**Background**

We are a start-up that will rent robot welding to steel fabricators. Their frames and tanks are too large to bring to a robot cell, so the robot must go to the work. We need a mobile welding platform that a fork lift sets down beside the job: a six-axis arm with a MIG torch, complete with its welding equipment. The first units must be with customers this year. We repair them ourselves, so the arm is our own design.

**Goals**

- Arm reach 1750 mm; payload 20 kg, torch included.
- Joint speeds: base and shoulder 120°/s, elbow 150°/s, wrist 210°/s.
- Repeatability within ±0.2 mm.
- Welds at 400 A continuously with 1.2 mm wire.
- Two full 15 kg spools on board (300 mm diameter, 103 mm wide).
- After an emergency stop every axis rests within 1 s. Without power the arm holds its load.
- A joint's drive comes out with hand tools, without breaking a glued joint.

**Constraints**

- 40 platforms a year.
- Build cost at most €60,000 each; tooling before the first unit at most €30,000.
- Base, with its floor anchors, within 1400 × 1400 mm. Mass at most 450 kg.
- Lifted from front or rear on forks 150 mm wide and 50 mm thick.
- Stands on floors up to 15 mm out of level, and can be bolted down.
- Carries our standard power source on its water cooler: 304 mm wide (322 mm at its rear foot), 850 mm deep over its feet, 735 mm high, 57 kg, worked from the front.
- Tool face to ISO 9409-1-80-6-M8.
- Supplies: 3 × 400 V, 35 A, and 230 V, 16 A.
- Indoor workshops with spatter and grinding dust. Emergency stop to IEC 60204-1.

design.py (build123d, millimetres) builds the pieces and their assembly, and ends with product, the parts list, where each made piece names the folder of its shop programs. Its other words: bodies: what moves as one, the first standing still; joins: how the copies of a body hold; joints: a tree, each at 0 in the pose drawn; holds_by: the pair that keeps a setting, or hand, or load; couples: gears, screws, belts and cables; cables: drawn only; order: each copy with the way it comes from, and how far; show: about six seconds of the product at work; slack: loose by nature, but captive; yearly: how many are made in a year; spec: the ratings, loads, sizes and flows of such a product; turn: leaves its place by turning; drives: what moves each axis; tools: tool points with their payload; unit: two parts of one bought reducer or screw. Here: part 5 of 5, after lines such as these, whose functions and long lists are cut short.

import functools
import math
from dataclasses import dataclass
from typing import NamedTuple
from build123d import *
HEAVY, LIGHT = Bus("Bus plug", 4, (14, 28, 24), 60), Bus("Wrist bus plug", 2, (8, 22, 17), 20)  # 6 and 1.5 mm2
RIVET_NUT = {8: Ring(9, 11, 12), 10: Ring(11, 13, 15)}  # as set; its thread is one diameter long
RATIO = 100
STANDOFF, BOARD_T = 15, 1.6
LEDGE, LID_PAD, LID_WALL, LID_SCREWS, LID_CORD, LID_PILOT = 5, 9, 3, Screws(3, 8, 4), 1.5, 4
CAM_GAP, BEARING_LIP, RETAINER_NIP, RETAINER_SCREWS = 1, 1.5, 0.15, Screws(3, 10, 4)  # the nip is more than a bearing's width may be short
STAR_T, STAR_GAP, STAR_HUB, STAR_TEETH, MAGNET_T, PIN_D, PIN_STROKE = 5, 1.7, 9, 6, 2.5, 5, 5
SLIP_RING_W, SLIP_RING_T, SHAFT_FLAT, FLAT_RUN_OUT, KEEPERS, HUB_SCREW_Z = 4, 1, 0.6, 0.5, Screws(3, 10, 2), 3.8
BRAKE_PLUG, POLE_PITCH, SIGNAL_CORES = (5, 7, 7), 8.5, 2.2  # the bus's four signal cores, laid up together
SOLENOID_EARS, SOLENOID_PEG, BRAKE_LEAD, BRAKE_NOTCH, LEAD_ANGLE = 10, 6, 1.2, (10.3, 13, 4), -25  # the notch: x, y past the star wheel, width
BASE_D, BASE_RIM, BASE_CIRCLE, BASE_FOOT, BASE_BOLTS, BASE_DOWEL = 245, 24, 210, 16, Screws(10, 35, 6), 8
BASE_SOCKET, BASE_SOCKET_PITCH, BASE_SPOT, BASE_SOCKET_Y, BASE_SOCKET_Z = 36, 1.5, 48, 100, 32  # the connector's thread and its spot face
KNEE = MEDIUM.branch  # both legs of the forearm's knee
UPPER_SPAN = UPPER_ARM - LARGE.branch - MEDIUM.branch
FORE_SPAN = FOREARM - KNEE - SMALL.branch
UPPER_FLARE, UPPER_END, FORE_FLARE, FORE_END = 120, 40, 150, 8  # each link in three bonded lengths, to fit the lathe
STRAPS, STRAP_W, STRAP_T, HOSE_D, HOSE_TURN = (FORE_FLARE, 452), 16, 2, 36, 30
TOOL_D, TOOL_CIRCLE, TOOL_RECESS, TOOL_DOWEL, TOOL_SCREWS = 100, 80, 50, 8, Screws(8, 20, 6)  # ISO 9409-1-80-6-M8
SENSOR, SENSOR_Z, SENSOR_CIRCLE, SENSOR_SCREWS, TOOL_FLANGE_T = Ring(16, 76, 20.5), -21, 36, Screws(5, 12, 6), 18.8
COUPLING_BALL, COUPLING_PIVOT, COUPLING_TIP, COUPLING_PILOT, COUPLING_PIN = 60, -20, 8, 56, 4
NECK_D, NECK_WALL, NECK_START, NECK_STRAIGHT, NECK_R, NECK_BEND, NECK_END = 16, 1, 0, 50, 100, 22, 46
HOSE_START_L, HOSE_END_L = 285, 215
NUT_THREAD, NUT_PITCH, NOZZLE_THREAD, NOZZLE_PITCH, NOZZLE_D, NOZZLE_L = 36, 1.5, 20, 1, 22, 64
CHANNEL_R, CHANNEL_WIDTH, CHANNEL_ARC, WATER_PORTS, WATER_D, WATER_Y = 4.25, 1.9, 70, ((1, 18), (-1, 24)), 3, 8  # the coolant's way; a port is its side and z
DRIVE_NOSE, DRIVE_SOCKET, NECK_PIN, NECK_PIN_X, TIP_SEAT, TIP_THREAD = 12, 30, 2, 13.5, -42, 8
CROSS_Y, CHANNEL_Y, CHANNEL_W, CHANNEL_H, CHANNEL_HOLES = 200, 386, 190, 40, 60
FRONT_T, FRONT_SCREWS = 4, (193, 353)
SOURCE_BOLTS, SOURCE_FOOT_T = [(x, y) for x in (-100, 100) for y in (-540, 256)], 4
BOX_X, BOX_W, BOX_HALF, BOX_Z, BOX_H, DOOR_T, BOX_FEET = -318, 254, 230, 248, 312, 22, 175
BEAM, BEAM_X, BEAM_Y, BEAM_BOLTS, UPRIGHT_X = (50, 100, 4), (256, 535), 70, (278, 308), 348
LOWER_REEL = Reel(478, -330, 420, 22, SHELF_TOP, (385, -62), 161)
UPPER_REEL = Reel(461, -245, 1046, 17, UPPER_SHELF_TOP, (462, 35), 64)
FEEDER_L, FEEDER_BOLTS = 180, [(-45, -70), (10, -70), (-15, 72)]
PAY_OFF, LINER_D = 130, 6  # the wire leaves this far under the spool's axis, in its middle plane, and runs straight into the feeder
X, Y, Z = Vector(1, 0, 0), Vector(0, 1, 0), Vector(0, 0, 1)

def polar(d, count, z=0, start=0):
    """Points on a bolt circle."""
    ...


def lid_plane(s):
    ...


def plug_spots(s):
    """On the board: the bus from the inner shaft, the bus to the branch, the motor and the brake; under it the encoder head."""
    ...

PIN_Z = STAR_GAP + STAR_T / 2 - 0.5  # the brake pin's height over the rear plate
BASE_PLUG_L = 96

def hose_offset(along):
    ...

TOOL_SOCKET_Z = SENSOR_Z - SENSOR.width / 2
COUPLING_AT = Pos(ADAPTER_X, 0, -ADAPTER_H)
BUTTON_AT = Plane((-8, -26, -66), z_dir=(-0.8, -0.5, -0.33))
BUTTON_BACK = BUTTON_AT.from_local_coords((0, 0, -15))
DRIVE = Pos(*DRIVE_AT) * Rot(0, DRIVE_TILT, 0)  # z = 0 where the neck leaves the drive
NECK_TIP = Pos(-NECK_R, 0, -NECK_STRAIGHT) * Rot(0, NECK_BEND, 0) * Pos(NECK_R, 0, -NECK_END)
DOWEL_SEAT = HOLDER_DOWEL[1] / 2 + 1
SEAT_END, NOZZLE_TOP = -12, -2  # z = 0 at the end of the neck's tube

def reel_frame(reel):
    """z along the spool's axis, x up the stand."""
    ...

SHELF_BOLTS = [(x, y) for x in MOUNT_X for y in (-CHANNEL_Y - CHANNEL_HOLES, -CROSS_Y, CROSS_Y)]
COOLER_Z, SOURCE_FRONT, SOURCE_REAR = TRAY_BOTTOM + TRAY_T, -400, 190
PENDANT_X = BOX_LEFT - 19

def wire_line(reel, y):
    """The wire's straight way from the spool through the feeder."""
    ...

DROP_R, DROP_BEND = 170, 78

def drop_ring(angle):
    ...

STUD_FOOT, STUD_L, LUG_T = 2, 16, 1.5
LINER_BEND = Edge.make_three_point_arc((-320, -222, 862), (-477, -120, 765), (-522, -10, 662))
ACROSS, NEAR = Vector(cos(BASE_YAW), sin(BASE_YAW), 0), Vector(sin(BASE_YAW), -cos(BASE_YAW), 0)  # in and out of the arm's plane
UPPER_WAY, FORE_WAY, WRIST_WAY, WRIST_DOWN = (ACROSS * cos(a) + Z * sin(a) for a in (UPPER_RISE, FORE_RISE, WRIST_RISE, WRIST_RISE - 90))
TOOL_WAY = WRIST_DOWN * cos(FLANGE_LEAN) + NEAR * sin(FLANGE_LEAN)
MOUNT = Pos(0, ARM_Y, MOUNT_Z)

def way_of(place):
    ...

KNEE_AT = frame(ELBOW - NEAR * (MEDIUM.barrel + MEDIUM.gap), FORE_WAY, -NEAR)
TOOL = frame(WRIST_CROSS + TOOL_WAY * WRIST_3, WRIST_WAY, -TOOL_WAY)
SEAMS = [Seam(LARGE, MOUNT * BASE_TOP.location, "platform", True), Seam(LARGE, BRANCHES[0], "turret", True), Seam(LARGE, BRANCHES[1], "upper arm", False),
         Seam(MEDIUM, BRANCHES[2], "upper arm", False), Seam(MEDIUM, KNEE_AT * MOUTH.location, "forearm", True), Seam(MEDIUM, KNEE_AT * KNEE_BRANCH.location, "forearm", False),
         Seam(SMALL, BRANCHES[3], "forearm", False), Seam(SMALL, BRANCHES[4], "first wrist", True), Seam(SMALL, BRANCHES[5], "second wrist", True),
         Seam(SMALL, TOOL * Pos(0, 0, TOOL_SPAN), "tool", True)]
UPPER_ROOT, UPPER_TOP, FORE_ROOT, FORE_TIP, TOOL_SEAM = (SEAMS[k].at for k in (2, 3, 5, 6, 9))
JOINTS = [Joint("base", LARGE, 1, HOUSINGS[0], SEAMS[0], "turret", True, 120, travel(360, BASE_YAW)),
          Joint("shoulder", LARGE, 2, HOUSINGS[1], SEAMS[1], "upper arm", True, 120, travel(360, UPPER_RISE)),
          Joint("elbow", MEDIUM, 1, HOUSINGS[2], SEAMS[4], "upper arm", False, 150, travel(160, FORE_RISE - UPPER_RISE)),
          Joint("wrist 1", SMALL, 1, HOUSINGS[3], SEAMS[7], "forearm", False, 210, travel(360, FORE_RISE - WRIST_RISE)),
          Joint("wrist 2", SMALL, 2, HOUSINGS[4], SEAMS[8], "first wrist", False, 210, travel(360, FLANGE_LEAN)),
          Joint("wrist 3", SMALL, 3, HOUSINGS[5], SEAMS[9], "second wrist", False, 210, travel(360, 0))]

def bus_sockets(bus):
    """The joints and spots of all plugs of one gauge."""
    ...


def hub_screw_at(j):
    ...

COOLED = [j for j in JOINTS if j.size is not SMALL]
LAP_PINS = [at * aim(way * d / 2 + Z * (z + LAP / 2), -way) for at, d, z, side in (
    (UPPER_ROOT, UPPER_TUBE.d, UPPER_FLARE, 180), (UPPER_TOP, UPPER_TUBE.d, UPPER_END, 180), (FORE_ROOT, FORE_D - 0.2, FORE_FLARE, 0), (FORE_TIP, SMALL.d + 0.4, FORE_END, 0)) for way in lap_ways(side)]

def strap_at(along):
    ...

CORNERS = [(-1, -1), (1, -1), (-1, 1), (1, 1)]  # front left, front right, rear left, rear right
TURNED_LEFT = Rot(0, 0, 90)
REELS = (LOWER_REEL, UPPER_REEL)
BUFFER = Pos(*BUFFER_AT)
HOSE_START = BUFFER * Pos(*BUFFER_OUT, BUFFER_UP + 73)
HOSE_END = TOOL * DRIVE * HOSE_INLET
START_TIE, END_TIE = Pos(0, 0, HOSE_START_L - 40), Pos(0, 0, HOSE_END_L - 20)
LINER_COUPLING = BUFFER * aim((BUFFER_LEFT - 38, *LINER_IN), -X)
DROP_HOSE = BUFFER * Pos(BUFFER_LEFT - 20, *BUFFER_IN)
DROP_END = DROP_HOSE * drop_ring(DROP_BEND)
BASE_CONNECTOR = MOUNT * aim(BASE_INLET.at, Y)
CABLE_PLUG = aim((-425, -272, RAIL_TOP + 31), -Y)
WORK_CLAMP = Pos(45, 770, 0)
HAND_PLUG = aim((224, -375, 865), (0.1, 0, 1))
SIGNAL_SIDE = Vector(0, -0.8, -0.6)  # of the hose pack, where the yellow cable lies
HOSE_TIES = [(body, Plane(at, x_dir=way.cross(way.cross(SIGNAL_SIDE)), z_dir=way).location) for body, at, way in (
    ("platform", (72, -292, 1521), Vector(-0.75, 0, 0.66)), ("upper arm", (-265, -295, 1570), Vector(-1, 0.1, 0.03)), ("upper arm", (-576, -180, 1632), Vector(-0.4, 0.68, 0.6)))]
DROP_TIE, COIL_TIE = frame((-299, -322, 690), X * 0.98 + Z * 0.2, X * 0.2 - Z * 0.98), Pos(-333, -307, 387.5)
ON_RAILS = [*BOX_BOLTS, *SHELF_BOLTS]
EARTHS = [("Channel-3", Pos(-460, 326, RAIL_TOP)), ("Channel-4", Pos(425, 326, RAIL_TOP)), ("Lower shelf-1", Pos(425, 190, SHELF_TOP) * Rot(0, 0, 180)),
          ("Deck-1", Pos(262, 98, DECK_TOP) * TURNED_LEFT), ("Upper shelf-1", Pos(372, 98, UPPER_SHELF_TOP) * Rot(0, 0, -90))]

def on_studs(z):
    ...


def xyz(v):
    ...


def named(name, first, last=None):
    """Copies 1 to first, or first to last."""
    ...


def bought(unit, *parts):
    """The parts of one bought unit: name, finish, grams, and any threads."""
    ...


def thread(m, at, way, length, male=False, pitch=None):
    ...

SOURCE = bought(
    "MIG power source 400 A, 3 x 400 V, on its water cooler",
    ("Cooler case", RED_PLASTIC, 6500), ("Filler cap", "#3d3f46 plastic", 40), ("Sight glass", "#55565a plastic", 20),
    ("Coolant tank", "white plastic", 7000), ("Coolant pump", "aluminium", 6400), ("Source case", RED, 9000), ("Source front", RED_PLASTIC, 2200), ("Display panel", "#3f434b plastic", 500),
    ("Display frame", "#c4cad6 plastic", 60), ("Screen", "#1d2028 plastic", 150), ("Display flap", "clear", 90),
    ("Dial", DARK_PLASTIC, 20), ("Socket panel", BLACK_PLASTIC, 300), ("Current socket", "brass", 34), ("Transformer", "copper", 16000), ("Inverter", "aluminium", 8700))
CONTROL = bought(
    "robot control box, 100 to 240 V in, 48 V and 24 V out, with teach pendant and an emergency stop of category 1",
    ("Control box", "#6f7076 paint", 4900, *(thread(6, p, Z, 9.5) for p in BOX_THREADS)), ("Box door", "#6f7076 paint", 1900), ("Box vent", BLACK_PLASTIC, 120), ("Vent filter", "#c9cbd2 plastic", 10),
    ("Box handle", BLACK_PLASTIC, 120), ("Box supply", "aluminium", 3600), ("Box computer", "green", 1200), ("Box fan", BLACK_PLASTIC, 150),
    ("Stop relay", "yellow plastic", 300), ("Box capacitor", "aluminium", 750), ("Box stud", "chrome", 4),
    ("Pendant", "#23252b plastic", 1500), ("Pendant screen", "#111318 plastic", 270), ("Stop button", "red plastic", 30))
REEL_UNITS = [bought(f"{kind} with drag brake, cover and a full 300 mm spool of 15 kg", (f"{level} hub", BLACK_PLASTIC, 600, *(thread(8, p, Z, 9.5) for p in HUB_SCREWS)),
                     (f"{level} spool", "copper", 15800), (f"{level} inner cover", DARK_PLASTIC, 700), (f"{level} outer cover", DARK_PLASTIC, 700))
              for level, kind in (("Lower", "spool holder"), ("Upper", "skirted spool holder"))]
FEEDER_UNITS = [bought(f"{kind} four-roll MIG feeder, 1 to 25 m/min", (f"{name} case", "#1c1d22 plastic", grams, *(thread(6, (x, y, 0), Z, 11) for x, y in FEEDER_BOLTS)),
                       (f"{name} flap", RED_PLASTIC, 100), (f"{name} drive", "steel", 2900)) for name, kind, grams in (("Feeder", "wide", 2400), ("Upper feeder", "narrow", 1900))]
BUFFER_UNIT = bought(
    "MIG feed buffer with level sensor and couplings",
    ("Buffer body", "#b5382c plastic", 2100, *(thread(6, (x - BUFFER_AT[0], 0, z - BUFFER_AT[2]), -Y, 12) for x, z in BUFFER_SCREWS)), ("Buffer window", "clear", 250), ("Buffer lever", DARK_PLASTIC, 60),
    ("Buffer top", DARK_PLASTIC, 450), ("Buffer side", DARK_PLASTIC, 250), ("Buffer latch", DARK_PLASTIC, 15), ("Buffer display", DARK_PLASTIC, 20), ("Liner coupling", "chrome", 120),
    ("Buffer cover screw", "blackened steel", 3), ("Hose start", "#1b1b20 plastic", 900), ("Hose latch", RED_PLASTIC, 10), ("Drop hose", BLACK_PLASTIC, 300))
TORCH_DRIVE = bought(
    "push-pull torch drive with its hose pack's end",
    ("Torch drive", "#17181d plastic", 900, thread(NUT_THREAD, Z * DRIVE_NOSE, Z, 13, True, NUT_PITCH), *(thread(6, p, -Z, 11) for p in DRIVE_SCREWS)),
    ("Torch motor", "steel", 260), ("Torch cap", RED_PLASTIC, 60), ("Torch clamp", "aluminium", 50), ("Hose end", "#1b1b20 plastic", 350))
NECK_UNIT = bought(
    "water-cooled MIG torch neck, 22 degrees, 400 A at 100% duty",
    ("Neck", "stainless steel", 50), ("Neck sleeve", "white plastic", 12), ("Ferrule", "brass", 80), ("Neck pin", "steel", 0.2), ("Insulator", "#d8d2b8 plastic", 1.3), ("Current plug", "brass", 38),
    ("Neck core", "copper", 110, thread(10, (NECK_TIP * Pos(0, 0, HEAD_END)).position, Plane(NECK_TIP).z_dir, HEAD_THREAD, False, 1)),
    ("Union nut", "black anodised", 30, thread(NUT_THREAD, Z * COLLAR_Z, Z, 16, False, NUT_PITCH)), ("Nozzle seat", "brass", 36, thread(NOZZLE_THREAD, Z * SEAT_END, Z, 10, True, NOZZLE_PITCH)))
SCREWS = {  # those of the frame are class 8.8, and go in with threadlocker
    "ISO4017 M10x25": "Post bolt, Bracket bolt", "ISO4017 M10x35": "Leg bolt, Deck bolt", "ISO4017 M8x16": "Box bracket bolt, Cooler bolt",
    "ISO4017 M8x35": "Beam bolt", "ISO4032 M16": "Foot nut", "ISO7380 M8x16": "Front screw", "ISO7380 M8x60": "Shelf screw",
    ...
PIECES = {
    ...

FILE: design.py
    **{f"{name} rivet nut": {"bought": f"steel rivet nut M{m}, knurled, with a flush head", "finish": "zinc steel", "grams": m - 3, "threads": [thread(m, -Z * RIVET_NUT[m].width, Z, m)]}
       for name, m in (("Rail", 8), ("Post", 10))},
    **bought("weld stud M8 x 16, copper-plated steel", ("Earth bolt", "copper", 8, thread(8, Z * STUD_L, -Z, STUD_L - STUD_FOOT, True))),
    **{f"{name} washer": {"bought": f"toothed washer DIN 6798 A, M{m}", "finish": "zinc steel", "grams": m / 8} for name, m in (("Earth", 8), ("Bonding", 10), ("Arm plate", 12))},
    **bought("ring lug M8 for 6 mm2", ("Earth lug", "brass", 3)), **bought("screw clamp for the work cable, 500 A", ("Work clamp", "brass", 700)),
    **{name: {"bought": standard} for standard, names in SCREWS.items() for name in names.split(", ")}}


def ones(names):
    return [f"{name}-1" for name in (names.split(", ") if isinstance(names, str) else names)]


def seam_parts(k):
    """The clamp's halves, their screws, the rubber ring and the dowel of a seam."""
    seam = SEAMS[k]
    before, size = [other for other in SEAMS[:k] if other.size is seam.size], seam.size.name
    ring = f"{size} {'flat' if seam.turning else 'tube'} ring-{1 + sum(other.turning == seam.turning for other in before)}"
    halves, screws = (named(f"{size} seam {kind}", 2 * len(before) + 1, 2 * len(before) + 2) for kind in ("clamp", "screw"))
    return halves, screws, ring, f"{size} seam dowel-{len(before) + 1}"


def plugs(j):
    """Those on top of a joint's board."""
    buses = [f"{bus.name}-{bus_sockets(bus).index((j, spot)) + 1}" for spot, bus in enumerate(j.size.buses)]
    return [*buses, *(j.shared("Motor plug") if j in COOLED else [f"Wrist motor plug-{j.n}"]), *j.shared("Brake plug")]


SPIGOTS = {**{SEAMS.index(j.seam): j.part("output flange") for j in JOINTS}, 2: "Upper arm flare-1", 3: "Upper arm end-1", 5: "Forearm flare-1", 6: "Forearm end-1"}
SOCKETS = ["Base flange-1", *(j.part("housing") for j in JOINTS[:3]), "Knee-1", "Knee-1", *(j.part("housing") for j in JOINTS[3:]), "Tool bracket-1"]
LAPS = dict(zip(ones("Upper arm flare, Upper arm end, Forearm flare, Forearm end"), (named("Lap pin", k + 1, k + 3) for k in range(0, 12, 3))))


def housing_copies(j):
    s = j.size
    singles = "housing, lid, lid seal, drive case, motor can, bearing retainer, rotor seal, clamp ring, lip seal, outer race, outer shim, circular spline, stator, wave spring, rear plate, lead guard, driver board"
    shared = (("Brake solenoid", 1), ("Keeper screw", 2), ("Solenoid screw", 2), ("Standoff", 4), ("Board screw", 4), ("Retainer screw", RETAINER_SCREWS.count), ("Encoder head", 1), ("Lid screw", LID_SCREWS.count))
    shared += (("Heat block", 1), ("Heat block screw", 2), ("Heat pad", 1)) if j in COOLED else ()
    return [*map(j.part, singles.split(", ")), *j.parts("bearing outer", 2), *j.parts("ring screw", s.ring_screws.count), *j.parts("spline screw", s.spline_screws.count),
            *j.parts("can screw", s.can_screws.count), *plugs(j), *(copy for name, count in shared for copy in j.shared(name, count))]


BODIES = {
    "platform": ["Tray-1"], "spare plug": ["Hand plug-1"], "turret": [], "upper arm": [*ones("Upper arm flare, Upper arm tube, Upper arm end"), *named("Lap pin", 6), *named("Hose tie", 2, 3)],
    "forearm": [*ones("Knee, Forearm flare, Forearm tube, Forearm end, Rear strap, Front strap"), *named("Lap pin", 7, 12)], "first wrist": [], "second wrist": [],
    "tool": [*ones("Tool bracket, Force sensor, Skirt seal, Tool socket, Tool flange, Tool dowel, Adapter, Teach button, Collision coupling"), *named("Sensor screw", 12), *named("Sensor dowel", 2),
             *named("Adapter screw", 4), *named("Limiter", 4), *named("Adapter insert", 3), *named("Coupling screw", 3)],
    "torch": [*ones("Coupling cone, Torch holder, Tip holder, Contact tip, Nozzle, End tie"), *ones(TORCH_DRIVE), *ones(NECK_UNIT), "Insulator-2", *named("Neck seal", 3),
              *named("Holder screw", 2), *named("Drive screw", 2), *named("Holder dowel", 4)]}
for j in JOINTS:
    BODIES[j.body] += housing_copies(j)
    BODIES[j.seam.body] += [*map(j.part, ("output flange", "inner race", "inner shim", "clamp disc", "cup dowel", "flexspline", "inner shaft", "guide inner", "cable bush", "output encoder")),
                            *j.parts("cup screw", j.size.cup_screws.count), *j.shared("Encoder screw")]
    BODIES[f"{j.name} rotor"] = [*map(j.part, ("rotor shaft", "rotor", "wave generator", "circlip", "motor encoder", "star wheel", "slip ring", "bore seal", "guide outer")), *j.parts("bearing inner", 2)]
    BODIES[f"{j.name} brake"] = j.shared("Brake pin")
for k, seam in enumerate(SEAMS):
    halves, screws, ring, dowel = seam_parts(k)
    BODIES[seam.body] += [*halves, *screws, ring, dowel]


def joint_joins(j):
    """The motor's bearings are pressed on the shaft. The front one's outer ring is clamped; the rear one's slides in its seat, under the wave spring."""
    p = j.part
    pressed = (("wave generator", "rotor shaft"), ("motor encoder", "rotor shaft"), ("guide outer", "rotor shaft"), ("bore seal", "rotor shaft"), ("rotor seal", "bearing retainer"), ("lip seal", "clamp ring"),
               ("inner race", "output flange"), ("inner shaft", "output flange"), ("cup dowel", "output flange"), ("cable bush", "inner shaft"))
    return [[p("stator"), p("motor can"), "glue"], [p("rotor"), p("rotor shaft"), "glue"], [p("lead guard"), p("rear plate"), "glue"],
            *([p(a), p(b), "press"] for a, b in pressed), *([inner, p("rotor shaft"), "press"] for inner in j.parts("bearing inner", 2)),
            [p("slip ring"), p("rotor shaft"), "press"], [p("star wheel"), p("slip ring"), "press"],  # a sprung grip that slips at its set torque
            *([[*j.shared("Heat pad"), *j.shared("Heat block"), "glue"]] if j in COOLED else []),
            *([part, p("driver board"), "solder"] for part in plugs(j) + j.shared("Encoder head"))]  # a plug and its socket are one piece, and the socket is what is soldered


def corner_welds(k):
    """MAG fillet welds at one corner of the base and of the A-frame."""
    side, leg_name, end = 2 - k % 2, "Front leg" if k < 3 else "Rear leg", f"End rail-{k}" if k < 3 else "Rear rail-1"
    pairs = [(end, f"Inner rail-{side}"), (f"Leg sleeve-{k}", end), (end, f"Corner plate-{k}"), (f"Side rail-{side}", f"Corner plate-{k}"),
             *((f"{cross}-{k}", f"{rail} rail-{side}") for cross in ("Cross member", "Channel") for rail in ("Inner", "Side")),
             (f"Fork guide-{side}", end), (f"Fork guide-{side}", f"Cross member-{k}"), (f"Fork gusset-{k}", end), (f"Fork gusset-{k}", f"Fork guide-{side}"),
             (f"Post cap-{k}", f"Post-{k}"), (f"Post sole-{k}", f"Post-{k}"), (f"{leg_name}-{side}", f"Leg plate-{k}"), (f"{leg_name}-{side}", "Top plate-1")]
    return [[a, b, "weld"] for a, b in pairs]


def rail_under(x, y):
    return f"{'Cross member' if abs(y) == CROSS_Y else 'Channel'}-{CORNERS.index((math.copysign(1, x), math.copysign(1, y))) + 1}"


RAIL_HOSTS = [*(f"End rail-{k}" for k in (1, 2) for _ in FRONT_SCREWS), *(rail_under(*place) for place in ON_RAILS), *["Tray-1"] * len(SOURCE_BOLTS), *["Beam-1"] * len(BEAM_BOLTS)]
RAIL_NUTS = named("Rail rivet nut", len(RAIL_HOSTS))
RIVETED = [*zip(RAIL_NUTS, RAIL_HOSTS), *((nut, f"Post-{k // 4 + 1}") for k, nut in enumerate(named("Post rivet nut", 16)))]  # set after coating
JOINS = [
    *(weld for k in (1, 2, 3, 4) for weld in corner_welds(k)),
    *(["Tray-1", other, "weld"] for other in named("Inner rail", 2) + named("End rail", 2) + ones("Rear rail, Tray lip")),
    *([a, b, "weld"] for a, b in (("Brace-1", "Front leg-1"), ("Brace-1", "Front leg-2"), ("Upright-1", "Upright foot-1"), ("Upright-1", "Beam-1"), ("Beam-1", "Upper shelf-1"))),
    *([f"Earth bolt-{k}", host, "weld"] for k, (host, _) in enumerate(EARTHS, 1)),
    *(join for j in JOINTS for join in joint_joins(j)),
    *([f"{link} tube-1", f"{link} {end}-1", "glue"] for link in ("Upper arm", "Forearm") for end in ("flare", "end")),
    *([lap_pin, end, "press"] for end, pins in LAPS.items() for lap_pin in pins), *([seam_parts(k)[3], spigot, "press"] for k, spigot in SPIGOTS.items()),
    *([half, link, "clamp"] for k, socket in enumerate(SOCKETS) for half in seam_parts(k)[0] for link in (socket, SPIGOTS[k])),
    ["Sensor dowel-1", "Tool bracket-1", "press"], ["Sensor dowel-2", "Tool flange-1", "press"],
    *([dowel, "Arm plate-1", "press"] for dowel in named("Base dowel", 2)), ["Tool dowel-1", "Tool flange-1", "press"],
    *([insert, "Adapter-1", "press"] for insert in named("Adapter insert", 3) + named("Limiter", 4)),  # knurled, and melted in
    ["Teach button-1", "Adapter-1", "glue"], *([dowel, "Torch holder-1", "press"] for dowel in named("Holder dowel", 4)),
    *([nut, host, "crimp"] for nut, host in RIVETED),
    ["Rear strap-1", "Forearm tube-1", "tie"], ["Front strap-1", "Forearm tube-1", "tie"], ["Start tie-1", "Hose start-1", "tie"], ["End tie-1", "Hose end-1", "tie"], ["Cable plug-1", "Channel-1", "rests"]]


# ---------------------------------------------------------------- order of assembly
def put(copies, way=None, far=60):
    copies = [copies] if isinstance(copies, str) else list(copies)
    return {"put": copies} if way is None else {"put": copies, "from": xyz(way), "travel": far}


def group(name, *steps):
    return {"group": name, "steps": list(steps)}


def joint_steps(j):
    """The motor and the output are built on the bench, where each bearing is pressed by the ring that takes the fit. The two splines are meshed first, round and
    in view through the case's shelf; the motor follows from the rear, turning, and its screws are tightened while the gear runs. The module then slides into its housing."""
    s, p, up, n = j.size, j.part, way_of(j.at), j.name
    far = s.board_z + 60
    front, rear = zip(j.parts("bearing inner", 2), j.parts("bearing outer", 2))
    cooling = [put(j.shared("Heat block"), up), put(j.shared("Heat block screw", 2), up), put(j.shared("Heat pad"), up)] if j in COOLED else []
    return [
        group(f"{n} rotor", put(p("rotor shaft")), put(p("rotor"), up, far), put(rear, up, far), put(p("bore seal"), -up), put(map(p, ("guide inner", "guide outer")), up)),
        group(f"{n} retainer", put(p("bearing retainer")), put(p("rotor seal"), -up)),
        group(f"{n} motor", put(p("motor can")), put(p("stator"), up, far), put(front, -up), put(f"@{n} retainer", -up), put(j.shared("Retainer screw", RETAINER_SCREWS.count), -up),
              put(f"@{n} rotor", up, far), put(p("wave spring"), up), put(p("rear plate"), up), put(p("lead guard"), up), put(j.shared("Standoff", 4), up),
              put(p("wave generator"), -up), {"put": [p("circlip")], "in_place": "opened"}),
        group(f"{n} clamp", put(p("clamp ring")), put(p("lip seal"), -up)),
        group(f"{n} output", put(p("output flange")), put(seam_parts(SEAMS.index(j.seam))[3], -up), put(p("cup dowel"), up), put(f"@{n} clamp", up), put(p("outer shim"), up),
              put(map(p, ("outer race", "inner race")), up), put(p("inner shim"), up), put(p("clamp disc"), up), put(p("inner shaft"), up), put(p("flexspline"), up, far),
              put(j.parts("cup screw", s.cup_screws.count), -up, 90), put(p("cable bush"), -up)),
        group(f"{n} board", put(p("driver board")), put(plugs(j), up), put(j.shared("Encoder head"), -up)),
        group(f"{n} module", put(p("drive case")), put(p("circular spline"), -up, far), put(j.parts("spline screw", s.spline_screws.count), -up, far),
              put(f"@{n} output", -up, far), put(j.shared("Keeper screw", KEEPERS.count), -up), put(f"@{n} motor", up, far), put(j.parts("can screw", s.can_screws.count), up, far),
              put(p("star wheel"), up), put(p("slip ring"), up), put(p("motor encoder"), up),
              put(j.shared("Brake solenoid") + j.shared("Brake pin"), up), put(j.shared("Solenoid screw", 2), up), *cooling,
              put(p("output encoder"), up), put(j.shared("Encoder screw"), way_of(hub_screw_at(j)), 10), put(f"@{n} board", up), put(j.shared("Board screw", 4), up)),
        group(f"{n} lid", put(p("lid")), {"put": [p("lid seal")], "in_place": "opened"}),
        group(f"{n} joint", put(p("housing")), put(f"@{n} module", -up, far), put(j.parts("ring screw", s.ring_screws.count), -up))]


def link_steps(name, way, *seams):
    """The pins go in while the epoxy is wet, and so set the two joints' axes parallel."""
    steps = [put(f"{name} tube-1")]
    for k, out in zip(seams, (-way, way)):
        end = SPIGOTS[k]
        steps += [put(end, out), *(put(lap_pin, -way_of(LAP_PINS[named("Lap pin", 12).index(lap_pin)]), 20) for lap_pin in LAPS[end]), put(seam_parts(k)[3], out)]
    return group(name.lower(), *steps)


def seam_steps(k, copy, way):
    halves, screws, ring, _ = seam_parts(k)
    sides = [way_of(place) for place in SEAMS[k].screws]
    return [put(copy, way, 80), *(put(part, side, SEAMS[k].size.d) for parts in (halves, screws) for part, side in zip(parts, sides)),
            {"put": [ring], "in_place": "opened"}]  # the ring is stretched over its shoulder


def lid_steps(j):
    way = way_of(j.at * lid_plane(j.size).location)
    return [put(f"@{j.name} lid", way), put(j.shared("Lid screw", LID_SCREWS.count), way)]


def reel_steps(k, level):
    way = reel_frame(REELS[k]).z_dir
    return [put(ones(REEL_UNITS[k]), way, 300), put(named("Hub screw", 3 * k + 1, 3 * k + 3), -way, 30)]


def shelf_steps(k, level):
    return [put(f"{level} stand-1", Z), put(named("Stand screw", 2 * k + 1, 2 * k + 2), -Z), put(ones(FEEDER_UNITS[k]), Z), put(named("Feeder screw", 3 * k + 1, 3 * k + 3), -Z)]


def earth_steps(first, last):
    return [put(named(f"Earth {part}", first, last), Z, 30) for part in ("lug", "washer", "nut")]


UP_TOOL, UP_DRIVE, UP_TIP = way_of(TOOL), way_of(TOOL * DRIVE), way_of(TOOL * DRIVE * NECK_TIP)
BASE_STEPS = [
    put("Tray-1"), put("Tray lip-1", -Y), put("Inner rail-1", -X), put("Inner rail-2", X), put(named("End rail", 2), -Y), put("Rear rail-1", Y),
    put(named("Leg sleeve", 4), Z, 80), put(named("Cross member", 4), Z, 100), put(named("Channel", 4), Z, 100), put("Side rail-1", -X), put("Side rail-2", X),
    *(put(f"Corner plate-{k + 1}", X * sx + Y * sy, 100) for k, (sx, sy) in enumerate(CORNERS)), put(named("Fork guide", 2), -Z), put(named("Fork gusset", 4), -Z),
    put(named("Earth bolt", 2), Z), put(RAIL_NUTS[:4], -Y), put(RAIL_NUTS[4:-2], Z), *earth_steps(1, 2)]
ORDER = [
    *BASE_STEPS,
    *(step for k, (sx, sy) in enumerate(CORNERS, 1) for step in (
        group(f"post {k}", put(f"Post-{k}"), put(f"Post sole-{k}", -Z), put(f"Post cap-{k}", Z),
              *(put(named("Post rivet nut", 4 * k - n - 1, 4 * k - n), way) for n, way in ((2, -X * sx), (0, -Y * sy)))), put(f"@post {k}", X * sx + Y * sy, 150),
        *({"put": named("Post bolt", 4 * k - n - 1, 4 * k - n), "path": [xyz(way * 30), xyz(inward * 60), xyz(Z * 200)]} for n, way, inward in ((2, -X * sx, -Y * sy), (0, -Y * sy, -X * sx))),
        group(f"foot {k}", put(f"Foot-{k}"), put(f"Foot nut-{k}", Z, 80), put(f"Anchor tab-{k}", Z, 120)), put(f"@foot {k}", -Z, 80))),
    put(named("Spacer", len(SHELF_BOLTS)), Z), group("lower shelf", put("Lower shelf-1"), put("Earth bolt-3", Z), *earth_steps(3, 3), *shelf_steps(0, "Lower")), put("@lower shelf", Z, 100), put(named("Shelf screw", len(SHELF_BOLTS)), Z, 80), *reel_steps(0, "Lower"),
    put(ones(SOURCE), Z, 800), put(named("Cooler bolt", 4), Z, 250), put("Front plate-1", -Y), put(named("Front screw", 4), -Y),
    group("A-frame", put("Top plate-1"), put(named("Front leg", 2) + named("Rear leg", 2), -Z), put("Brace-1", -Y, 200), put(named("Leg plate", 4), -Z)),
    put("@A-frame", Z, 700), put(named("Bonding washer", 4), Z), put(named("Leg bolt", 4), Z),
    put(named("Box bracket", 2), Z), put(named("Box bracket bolt", 4), Z), put(ones(CONTROL), -X, 400), put(named("Box screw", 4), -Z), put("Cable plug-1", -Y, 200),
    group("deck", put("Deck-1"), put("Earth bolt-4", Z), *earth_steps(4, 4)), put("@deck", Z), put(named("Bonding washer", 5, 8), Z), put(named("Deck bolt", 4), Z),
    put("Arm plate-1", Z), put(named("Arm plate washer", 4), Z), put(named("Arm plate screw", 4), Z), put(named("Base dowel", 2), Z),
    put("Buffer bracket-1", Z), put(named("Bracket bolt", 2), Z), put("Base flange-1", Z), put(named("Base screw", BASE_BOLTS.count), Z, 120), put("Base connector-1", Y),
    *(step for j in JOINTS for step in joint_steps(j)),
    link_steps("Upper arm", UPPER_WAY, 2, 3), link_steps("Forearm", FORE_WAY, 5, 6),
    group("flange", put("Tool flange-1"), put("Sensor dowel-2", UP_TOOL), put("Tool dowel-1", -UP_TOOL)),
    group("tool flange", put("Tool bracket-1"), put("Sensor dowel-1", -UP_TOOL), put("Force sensor-1", -UP_TOOL), put(named("Sensor screw", 6), UP_TOOL),
          put("Tool socket-1", Plane(TOOL).y_dir), put("Skirt seal-1", -UP_TOOL), put("@flange", -UP_TOOL), put(named("Sensor screw", 7, 12), -UP_TOOL)),
    *(step for k, (copy, way) in enumerate((("@base joint", Z), ("@shoulder joint", NEAR), ("@upper arm", UPPER_WAY), ("@elbow joint", UPPER_WAY), ("Knee-1", -NEAR), ("@forearm", FORE_WAY),
                                            ("@wrist 1 joint", FORE_WAY), ("@wrist 2 joint", NEAR), ("@wrist 3 joint", WRIST_WAY), ("@tool flange", TOOL_WAY))) for step in seam_steps(k, copy, way)),
    *(step for j in JOINTS for step in lid_steps(j)),
    group("upper shelf", put("Beam-1"), put("Upper shelf-1", Z), put("Upright-1", -Z), put("Upright foot-1", -Z), put("Earth bolt-5", Z), put(RAIL_NUTS[-2:], Z),
          *earth_steps(5, 5), *shelf_steps(1, "Upper")),
    put("@upper shelf", X, 400), put(named("Upright screw", 2), Z), put(named("Beam bolt", 2), Z), *reel_steps(1, "Upper"),
    put([*ones(BUFFER_UNIT), "Buffer latch-2", "Buffer cover screw-2"], -Y, 300), put(named("Buffer screw", 4), Y, 40),
    group("adapter", put("Adapter-1"), put(named("Adapter insert", 3), -UP_TOOL), put(named("Limiter", 4), -UP_TOOL, 150), put("Teach button-1", way_of(TOOL * BUTTON_AT.location))),
    put("@adapter", -UP_TOOL), put(named("Adapter screw", 4), -UP_TOOL, 150), put(ones("Collision coupling, Coupling cone"), -UP_TOOL), put(named("Coupling screw", 3), -UP_TOOL),
    group("holder", put("Torch holder-1"), put(named("Holder dowel", 2), UP_TOOL), put(named("Holder dowel", 3, 4), -UP_DRIVE)), put("@holder", -UP_TOOL), put(named("Holder screw", 2), -UP_TOOL),
    {"put": ones(TORCH_DRIVE), "path": [xyz(UP_DRIVE * -DOWEL_SEAT), xyz(Plane(TOOL * DRIVE).x_dir * 200)]}, put(named("Drive screw", 2), UP_DRIVE, 50),
    group("neck", put([*ones(NECK_UNIT), "Insulator-2"]), *({"put": [seal], "in_place": "opened"} for seal in named("Neck seal", 3)),
          put("Tip holder-1", -UP_TIP), put("Contact tip-1", -UP_TIP), put("Nozzle-1", -UP_TIP, 80)),
    put("@neck", -UP_DRIVE), *({"put": [band], "in_place": "wound"} for band in [*ones("Rear strap, Front strap, Start tie, End tie, Drop tie, Coil tie"), *named("Hose tie", 3)]),
    {"put": ["Liner guard-1"], "in_place": "opened"}, put("Hand plug-1", -Y, 200), put("Work clamp-1", Z)]

# ---------------------------------------------------------------- cables
def lay(d, *runs, finish="black rubber"):
    """A cable from its runs; a run is a body, a place, and points there, each with or without the cable's direction."""
    through = []
    for body, place, *points in runs:
        for p in points:
            at = (place * Pos(p[:3])).position
            through.append([body, xyz(at), *([xyz(((place * Pos(Vector(p[:3]) + Vector(p[3]).normalized())).position - at))] if p[3:] else [])])
    return {"d": d, "finish": finish, "through": through}


def backward(runs):
    return [(body, place, *((*p[:3], -Vector(p[3])) for p in reversed(points))) for body, place, *points in reversed(runs)]


def fixed(*points):
    return "platform", Pos(), *points


def core_places(bus):
    """The diameter of each core of the bus, and its place across the bundle: outward in the plane of the bends, and along y."""
    side = bus.core / 2 + 0.05
    return [(bus.core, -bus.core / 4, side), (bus.core, -bus.core / 4, -side), (SIGNAL_CORES, 1.4, 0)]


def beside(core, *points):
    """One core's points, from those on the bundle's middle."""
    _, out, y = core
    return [(*(Vector(p[:3]) + Y.cross(p[3]) * out + Y * y), p[3]) for p in points]


def bus_bend(bus):
    """The radius that the bundle bends on, and how far over the board it enters the side of its plug."""
    return 3.5 * bus.core, bus.plug[2] - 4


def through_shaft(j, core):
    """From the output flange through the inner shaft, where the loose cores twist round each other, and over to the board's first plug."""
    s, bus = j.size, j.size.buses[0]
    r, entry = bus_bend(bus)
    top = s.board_z + BOARD_T + entry
    return [(j.seam.body, j.out, *beside(core, (0, 0, s.floor_z - s.cup_screws.m, Z), (0, 0, s.cup_z, Z))),
            (j.body, j.at, *beside(core, (0, 0, s.plate_top, Z), (0, 0, top - r, Z), (-r, 0, top, -X), (bus.plug[0] / 2 - 0.6 - s.plug_r, 0, top, -X)))]


def to_branch(j, core):
    """From the board's second plug, down beside the motor, and into the housing's branch."""
    s, bus = j.size, j.size.buses[1]
    r, entry = bus_bend(bus)
    x, top = plug_spots(s)[1][0] + bus.plug[0] / 2 - 0.6, s.board_z + BOARD_T + entry
    return [(j.body, j.at, *beside(core, (x, 0, top, X), (x + r, 0, top - r, -Z), (x + r, 0, s.barrel + r, -Z), (x + 2 * r, 0, s.barrel, X)))]


def service_loop(start, pole, r):
    """Up through a notch in the board, over, and down into a plug."""
    return [(start.X, start.Y, pole.Z, Z), (start.X, start.Y - r, pole.Z + r, -Y), (*pole, -Z)]


def motor_lead(s, k):
    """Up through the slots of rear plate and board, across the board, and into the side of the motor's plug."""
    (_, deep, high), r = s.motor_plug, 3 * s.lead
    start = polar(2 * (s.lead_r + (k - 1) * (s.lead + 0.1)), 1, start=LEAD_ANGLE)[0]
    pole, entry = Vector((k - 1) * POLE_PITCH, deep / 2 - 0.6 - s.bridge), s.board_z + BOARD_T + high - s.lead - 1
    way, top = (pole + Y * r - start).normalized(), entry + k * s.lead
    points = (start, s.case_end - 3, Z), (start, top - r, Z), (start + way * r, top, way), (pole + (Y - way) * r, entry, way), (pole, entry, -Y)
    return [(at.X, at.Y, z, heading) for at, z, heading in points]


def joint_leads(j):
    s, top = j.size, j.size.board_z + BOARD_T
    leads = [lay(s.lead, (j.body, j.at, *motor_lead(s, k)), finish=f"{colour} rubber") for k, colour in enumerate(("blue", "brown", "grey"))]
    (x, y), r = plug_spots(s)[3], 3 * BRAKE_LEAD
    for dx, z, colour in ((-0.65, 6.5, "red"), (0.65, 4, "black")):
        start = Vector(x + dx, s.star / 2 + BRAKE_NOTCH[1], s.plate_top + z)
        loop = service_loop(start, Vector(x + dx, start.Y - 2 * r, top + BRAKE_PLUG[2]), r)
        leads += [lay(BRAKE_LEAD, (j.body, j.at, (6, start.Y, start.Z, X), (*(start + Z * r), Z), *loop), finish=f"{colour} rubber")]
    return leads


J1, J2, J3, J4, J5, J6 = JOINTS


def heavy_core(core):
    """From the base connector to the elbow's board."""
    d, z = core[0], BASE_SOCKET_Z
    inlet = "platform", MOUNT * TURNED_LEFT, *beside(core, (BASE_SOCKET_Y, 0, z, -X), (30, 0, z, -X), (0, 0, z + 30, Z))
    upper_arm = "upper arm", UPPER_ROOT, *beside(core, (0, 0, UPPER_FLARE, Z), (0, 0, UPPER_SPAN - UPPER_FLARE, Z))
    return [lay(d, inlet, *through_shaft(J1, core)), lay(d, *to_branch(J1, core), *through_shaft(J2, core)), lay(d, *to_branch(J2, core), upper_arm, *backward(to_branch(J3, core)))]


def light_core(core):
    """From the elbow's board to the force sensor."""
    forearm = [("forearm", KNEE_AT, *beside(core, (0, 0, 40, Z), (KNEE - 40, 0, KNEE, X))), ("forearm", FORE_ROOT, *beside(core, (0, 0, FORE_SPAN - 100, Z)))]
    ends = [forearm + backward(to_branch(J4, core)), backward(to_branch(J5, core)), backward(to_branch(J6, core)), backward([("tool", TOOL_SEAM, *beside(core, (0, 0, SENSOR_Z, Z)))])]
    return [lay(core[0], *backward(through_shaft(j, core)), *end) for j, end in zip((J3, J4, J5, J6), ends)]


BUS = [
    *(cable for core in core_places(HEAVY) for cable in heavy_core(core)), *(cable for core in core_places(LIGHT) for cable in light_core(core)),
    lay(3, ("tool", TOOL_SEAM, (0, SENSOR.d / 2 - 5, TOOL_SOCKET_Z, Y), (0, TOOL_D / 2 - 6, TOOL_SOCKET_Z, Y))),
    lay(4, ("tool", TOOL_SEAM, (0, TOOL_D / 2 + 16, TOOL_SOCKET_Z, Y)), ("tool", TOOL, (2, 96, -16, -Z), (BUTTON_BACK.X, 54, BUTTON_BACK.Z, -Y), (*BUTTON_BACK, -Y)))]


def hose_pack(side):
    """From the buffer round the elbow and along the forearm to the torch; a cable that is tied to it lies to one side."""
    low, high = Pos(SIGNAL_SIDE * side), Pos(0, -0.6 * side, 0.8 * side)
    ties = [(body, at, (-side, 0, 0, Z)) for body, at in HOSE_TIES]
    eyes = [("forearm", strap_at(along), (hose_offset(along) + 1.1 * side, 0, STRAP_W / 2, Z)) for along in STRAPS]
    return [ties[0], ("platform", low, (-80, -295, 1570)), ties[1], ("upper arm", low, (-440, -270, 1570)), ties[2],
            ("upper arm", high, (-585, -30, 1785), (-535, 45, 1895)), ("forearm", high, (-452, 75, 1952), (-360, 80, 1980)), *eyes, ("forearm", high, (225, 125, 2203)),
            ("second wrist", high, (380, 120, 2255), (475, 90, 2265), (560, 55, 2245), (625, 20, 2180))]


def spool_liner(reel):
    """Takes the wire from the spool, through the hole in its cover, to the feeder's inlet."""
    return lay(LINER_D, fixed(*((*wire_line(reel, y), Y) for y in (reel.y + 70, reel.feeder[1] - FEEDER_L / 2))), finish="steel")


def feeder_outlet(reel):
    return *wire_line(reel, reel.feeder[1] + FEEDER_L / 2 + 6), -Y


def from_stud(k, way=-Y):
    return "platform", on_studs(STUD_FOOT)[k], (0, -24, 3, way)


def source_rear(x, z, way=Y):
    return x, SOURCE_REAR + 46, z, way


def box_floor(x, y, way=Z):
    return x, y, BOX_Z, way


def blue_coil(k):
    """One turn of the spare blue cable, which hangs coiled beside the control box."""
    x, y, z = 13 * k, -14 * (k % 2), 22 * k
    return [(-322 + x, -300 + y, 470 - z), (-285 + x / 2, -318 + y, 420 - z / 2), (-284 + x / 2, -322 + y, 300), (-322 + x / 2, -322 + y, 205 + z / 3), (-362 + x, -312 + y, 265), (-352 + x, -300 + y, 390)]

# Supply rails
#   mains 3 x 400 V, 35 A fuse: power source and cooler, by the mains cable at its rear, with its earth core.
#   mains 230 V, 15 A at most: control box, by its own mains cable; its fuse, fan, stop relay and hold-up capacitor are wired inside it. The green lead earths the frame at a stud of its own.
#   48 V, limited to 60 A: from the control box's supply through its contactor; the braking resistor and its chopper lie on the arm's side of that. Then by the arm cable, the base
#     connector and the bus from board to board: 2 x 6 mm2 as far as the elbow's board, and behind its 20 A fuse 2 x 1.5 mm2 to the wrists.
#     The bus is loose PTFE cores without a jacket, which twist round each other in each inner shaft: two for power, a data pair, and the two stop lines.
#     Its contacts click into their plugs once it is threaded.
#   stop lines A and B, 48 V, 1 A: from the supply, each through a delayed contact of the stop relay, along the bus. A feeds each board's 12 V converter, and B enables it.
#   12 V, 0.5 A, and from it 3.3 V, 0.2 A: made from stop line A on each driver board, for gate driver and brake, and for controller, amplifiers and encoder head.
#     When either line opens, the gates lose their supply and the brake its current, whatever the controller does, and even while a turning motor keeps the 48 V up.
#   24 V, 0.6 A: made on the force sensor's tool board, for the tool socket and the teach button.
#   60 V, 4 A: from the power source to each feeder by its own lead, and to the buffer's sensor and the torch's drive inside the hose packs.
#   welding current, 400 A at 34 V: power source, connecting hose pack, buffer, hose pack, torch drive, current plug, the neck's core, tip holder, contact tip;
#     back by the work clamp and its cable. Neck, ferrule, nut and nozzle are insulated from it.
# Loads
#   each joint's motor, 42, 31 or 11 A at its peak: three half bridges on its driver board, by the motor plug and three cores of 4, 2.5 or 0.75 mm2.
#   each joint's brake: a low-side switch on its driver board, by the two brake leads and the brake plug; without power the pin drops into the star wheel. It is a holding brake.
#   each joint's two encoders: one head, soldered to its driver board; the magnet rings need no lead.
#   force sensor: the end of the bus. Teach button: the tool socket's digital input, by its lead.
#   collision coupling: a safety input of the control box, by the yellow cable.
#   stop button: on the pendant, by two channels of the pendant's cable to the stop relay; category 1 of IEC 60204-1. Its instant contacts cut arc and wire feed, by the interface
#     cable, and tell the controller to brake every axis with its motor and hold it. The controller limits the speed by load and pose, so that this takes 0.5 s at most.
#     After 1 s the delayed contacts open both stop lines and the contactor, and the pins drop into wheels that stand still. A loss of the mains starts the same stop, on the capacitor.
# Wire: each spool pays off straight into its feeder. The lower one's liner is on the buffer; the upper one's hangs coiled and ready for a second wire.
# Gas, 15 l/min: from the shop's line by the hose at the power source's rear, through its valve, the hose packs and the neck's core, and out of the tip holder's four ports.
# Coolant, 1.2 l/min: from the cooler through the hose packs and the torch drive, along the neck's core to its head, and back. 1% of the arc's 13.6 kW warms it by 1.6 K.
# Travel: the torch's hose pack and the yellow cable hang free for about 1.5 m from the buffer to the rear strap; their ties bind them only to each other.
#   The arm's joints turn further than that allows, so the controller's joint limits are set for the job.
# Each hose pack is drawn as one cable, as are the bus's four signal cores, and the gland at a unit's wall is left out
CABLES = [
    *BUS, *(lead for j in JOINTS for lead in joint_leads(j)),
    lay(HOSE_D, ("platform", HOSE_START, (0, 0, HOSE_START_L, Z)), *hose_pack(0), ("torch", HOSE_END, (0, 0, HOSE_END_L, -Z))),
    lay(5, fixed(box_floor(-345, -205, -Z), (-335, -250, 205), (-275, -385, 300), (-272, -392, 435), (-288, -378, 525)),
        ("platform", DROP_TIE, (-HOSE_D / 2 - 5.5, 0, 0, -Z)), fixed((-298, -348, 805), (-275, -335, 880),
                 (-240, -328, 960), (-165, -345, 1003), (-75, -365, 1045), (-10, -350, 1115), (30, -300, 1205)),
        ("platform", HOSE_START * START_TIE, (-HOSE_D / 2 - 9, 0, 6, Z)), *hose_pack(HOSE_D / 2 + 4.5), ("torch", HOSE_END * END_TIE, (-HOSE_D / 2 - 6, 0, 6, -Z)), ("torch", HOSE_END, (-32, -8, 100)),
        ("torch", TOOL * COUPLING_AT, (72, -8, -34), (25, 0, -39, -X)), finish="yellow rubber"),
    lay(4, ("torch", TOOL * DRIVE, (0, 0, DRIVE_SOCKET, -Z), (0, 0, -NECK_STRAIGHT, -Z)), ("torch", TOOL * DRIVE * NECK_TIP, (0, 0, NECK_END, -Z), (0, 0, TIP_SEAT + TIP_THREAD, -Z)), finish="steel"),
    lay(1.2, ("torch", TOOL * DRIVE * NECK_TIP, (0, 0, TIP_SEAT + TIP_THREAD, -Z), (0, 0, TIP_SEAT - 34, -Z)), finish="copper"),
    lay(16, fixed(source_rear(45, 670), (45, 390, 590), (45, 490, 300), (45, 620, 200)), ("platform", WORK_CLAMP, (0, 0, 12, Y))),
    lay(10, fixed(source_rear(10, 700), (10, 410, 610), (10, 510, 290), (10, 630, 180), (10, 780, 5, Y))),
    lay(4, from_stud(0), fixed((-475, 250, 200), (-495, 165, 208), box_floor(-495, 110)), finish="green rubber"),
    lay(4, from_stud(1), fixed((425, 272, 196), (425, 246, 226)), from_stud(2, Y), finish="green rubber"), lay(4, from_stud(3), from_stud(4, Y), finish="green rubber"),
    lay(34, ("platform", DROP_HOSE, (20, 0, 0, -X)), *(("platform", DROP_HOSE * drop_ring(DROP_BEND * k / 3), (0, 0, 0, -X)) for k in range(4))),
    lay(38, ("platform", DROP_END, (0, 0, 0, -X)), ("platform", DROP_TIE, (0, 0, 0, Z)),
        fixed((-280, -336, 600), (-263, -350, 465), (-262, -350, 335), (-262, -300, 225), (-232, -180, 196), (-222, 60, 196), (-210, 300, 215), (-130, 400, 380), (-75, 330, 520), source_rear(-75, 530, -Y))),
    lay(14, ("platform", LINER_COUPLING, (0, 0, 72, Z)),
        fixed(*((*LINER_BEND @ (k / 4), LINER_BEND % (k / 4)) for k in range(5)), (-490, 140, 592), (-380, 310, 590), (-200, 470, 560), (60, 545, 520), (310, 525, 450), (480, 390, 360), (525, 200, 305),
              feeder_outlet(LOWER_REEL))),
    lay(30, fixed((LOWER_REEL.feeder[0] + 16, LOWER_REEL.feeder[1] + FEEDER_L / 2, 285, Y), (455, 130, 305), (530, 190, 420), (520, 200, 510), (464, 205, 586), (400, 225, 620), (335, 290, 645),
                  (285, 410, 655), (185, 465, 650), (100, 380, 630), source_rear(90, 620, -Y))),
    *map(spool_liner, REELS),
    lay(14, fixed((UPPER_REEL.feeder[0] - 20, UPPER_REEL.feeder[1] + FEEDER_L / 2, 1010, Y), (420, 300, 1010), (330, 420, 900), (240, 490, 700), (110, 420, 560), source_rear(75, 530, -Y))),
    lay(14, ("spare plug", HAND_PLUG, (0, 0, 140, -Z), (0, 0, 0, -Z)), fixed((245, -385, 790), (330, -400, 705), (455, -410, 680), (550, -410, 735), (600, -400, 860), (612, -370, 1020), (590, -300, 1150), (545, -120, 1210),
                                                          (470, -70, 1235), (370, -120, 1190), (305, -330, 1130), (268, -365, 1010), (258, -385, 905), (305, -425, 812), (420, -440, 768), (525, -440, 810),
                                                          (590, -425, 920), (625, -330, 1040), (635, -100, 1050), (700, 70, 1010), (745, 240, 965), (705, 385, 935), (590, 410, 925), (510, 315, 922), feeder_outlet(UPPER_REEL))),
    lay(12, ("platform", CABLE_PLUG, (0, 0, 80, Z)), fixed((-405, -395, 260), (-380, -360, 340), *blue_coil(0), *blue_coil(1), *blue_coil(2), *blue_coil(3), (-300, -280, 420), (-270, -200, 330), (-262, 100, 260), (-255, 290, 260),
                                                          (-120, 380, 250), (-60, 320, 250), source_rear(-60, 252, -Y)), finish="#1f4fb8 rubber"),
    lay(14, ("platform", BASE_CONNECTOR, (0, 0, BASE_PLUG_L, Z)), fixed((-40, 425, 990), (-100, 370, 1150), (-160, 350, 1100), (-230, 350, 960), (-300, 330, 700), (-350, 300, 400), (-370, 262, 222), (-380, 110, 196), box_floor(-380, 60))),
    lay(7, fixed((PENDANT_X - 22, 0, 275, -Z), (PENDANT_X - 5, 0, 225), (-540, 0, 205), box_floor(-500, 0))),
    lay(8, fixed(box_floor(-440, 100, -Z), (-440, 160, 200), (-440, 300, 190), (-440, 600, 190), (-440, 690, 90), (-440, 790, 4, Y))),
    lay(16, fixed(source_rear(-20, 620), (-20, 380, 560), (-20, 480, 280), (-20, 620, 190), (-20, 760, 8, Y))),
    lay(8, fixed(box_floor(-345, 100, -Z), (-320, 110, 205), (-280, 180, 225), (-285, 350, 420), (-262, 385, 760), (-175, 385, 990), (-118, 400, 1085), (-72, 430, 1130), (-45, 465, 1020),
                 (-60, 430, 760), (-72, 330, 668), source_rear(-75, 660, -Y))),
    lay(22, ("platform", HOSE_START, (0, 24, 30, (1, 1, 0.3))), fixed((205, -215, 1262), (240, -170, 1255), (180, -160, 1215), (95, -195, 1200), (70, -215, 1160)), ("platform", BUFFER, (110, 0, 40, -Y)))]


def pose(seconds, *angles, **more):
    return {"move": dict(zip((j.name for j in JOINTS), angles)), "seconds": seconds, **more}


SHOW = [pose(1.3, -19, -62, 11.5, -48.5, 11, -30), pose(1.8, 11, -55, -0.5, -53.5, 11, -70, steady=True), pose(0.7, 13, -66, 22.5, -41.5, 11, -180),
        pose(1.8, 13, -66, 22.5, -41.5, 11, 180, steady=True), pose(1.2, 0, 0, 0, 0, 0, 0)]

product = {
    "name": "Mobile cobot welding platform",
    "yearly": 40,
    "pieces": PIECES,
    "bodies": BODIES,
    "joins": JOINS,
    "joints": [
        *({"name": j.name, "type": "hinge", "on": j.seam.body if j.carried else j.body, "moves": j.body if j.carried else j.seam.body,
           "at": xyz(j.at.position + way_of(j.at) * (j.size.race_z + j.size.race.width / 2)), "axis": xyz(way_of(j.at)), "range": j.range} for j in JOINTS),
        *({"name": f"{j.name} rotor", "type": "hinge", "on": j.body, "moves": f"{j.name} rotor", "at": xyz(j.at.position + way_of(j.at) * j.size.stator_z), "axis": xyz(way_of(j.at))} for j in JOINTS),
        *({"name": f"{j.name} brake", "type": "slide", "on": j.body, "moves": f"{j.name} brake", "at": xyz((j.at * Pos(0, j.size.star / 2 + 4, j.size.plate_top + PIN_Z)).position),
           "axis": xyz(-Plane(j.at).y_dir), "range": [0, PIN_STROKE], "holds_by": j.shared("Brake solenoid") + j.shared("Brake pin")} for j in JOINTS),
        {"name": "collision coupling", "type": "ball", "on": "tool", "moves": "torch", "at": xyz((TOOL * COUPLING_AT * Pos(0, 0, COUPLING_PIVOT)).position), "axis": xyz(UP_TOOL),
         "range": {"tilt": [-COUPLING_TIP, COUPLING_TIP], "lean": [-COUPLING_TIP, COUPLING_TIP], "turn": [-COUPLING_TIP, COUPLING_TIP]}, "holds_by": ones("Collision coupling, Coupling cone")},
        {"name": "spare plug", "type": "ball", "on": "platform", "moves": "spare plug", "at": xyz(HAND_PLUG.position), "axis": xyz(way_of(HAND_PLUG)), "slack": True}],  # its stiff cable holds it up
    "couples": [{"follows": f"{j.name} rotor", "drive": j.name, "ratio": RATIO if j.carried else -RATIO, "between": [j.part("wave generator"), j.part("flexspline")], "unit": True} for j in JOINTS],
    # Rated torque: the gear's limit on average torque, or what the motor holds through 100:1 at 80% where that is less. Peak: the gear's repeated peak, to which the driver
    # limits the current. With the full load at full reach the shoulder works between the two, so the controller limits the time there.
    "drives": [{"joint": j.name, "by": [j.part("stator"), j.part("rotor")], "rated": j.size.torque[0], "peak": j.size.torque[1], "speed": j.speed, "brake": True} for j in JOINTS],
    "tools": [{"on": "Tool flange-1", "at": xyz(TOOL.position), "payload_kg": 20}],
    "cables": CABLES,
    "order": ORDER,
    "show": SHOW,
    "spec": {"grams": 390000, "size": [None, None, None], "mates": [["Tool flange-1", "PCD 80"], ["Base flange-1", "PCD 210"]],
             "flows": [{"of": "argon", "bar": 0.1, "in": xyz((TOOL * DRIVE * Pos(0, 0, DRIVE_SOCKET - 4)).position), "out": xyz((TOOL * DRIVE * NECK_TIP * Pos(5, 0, NOZZLE_TOP - NOZZLE_L + 3)).position), "bore": 2},
                       {"of": "water", "bar": 4, **{end: xyz((HOSE_END * Pos(0, side * WATER_Y, 5)).position) for end, side in (("in", 1), ("out", -1))}, "bore": 1.5}]},
}
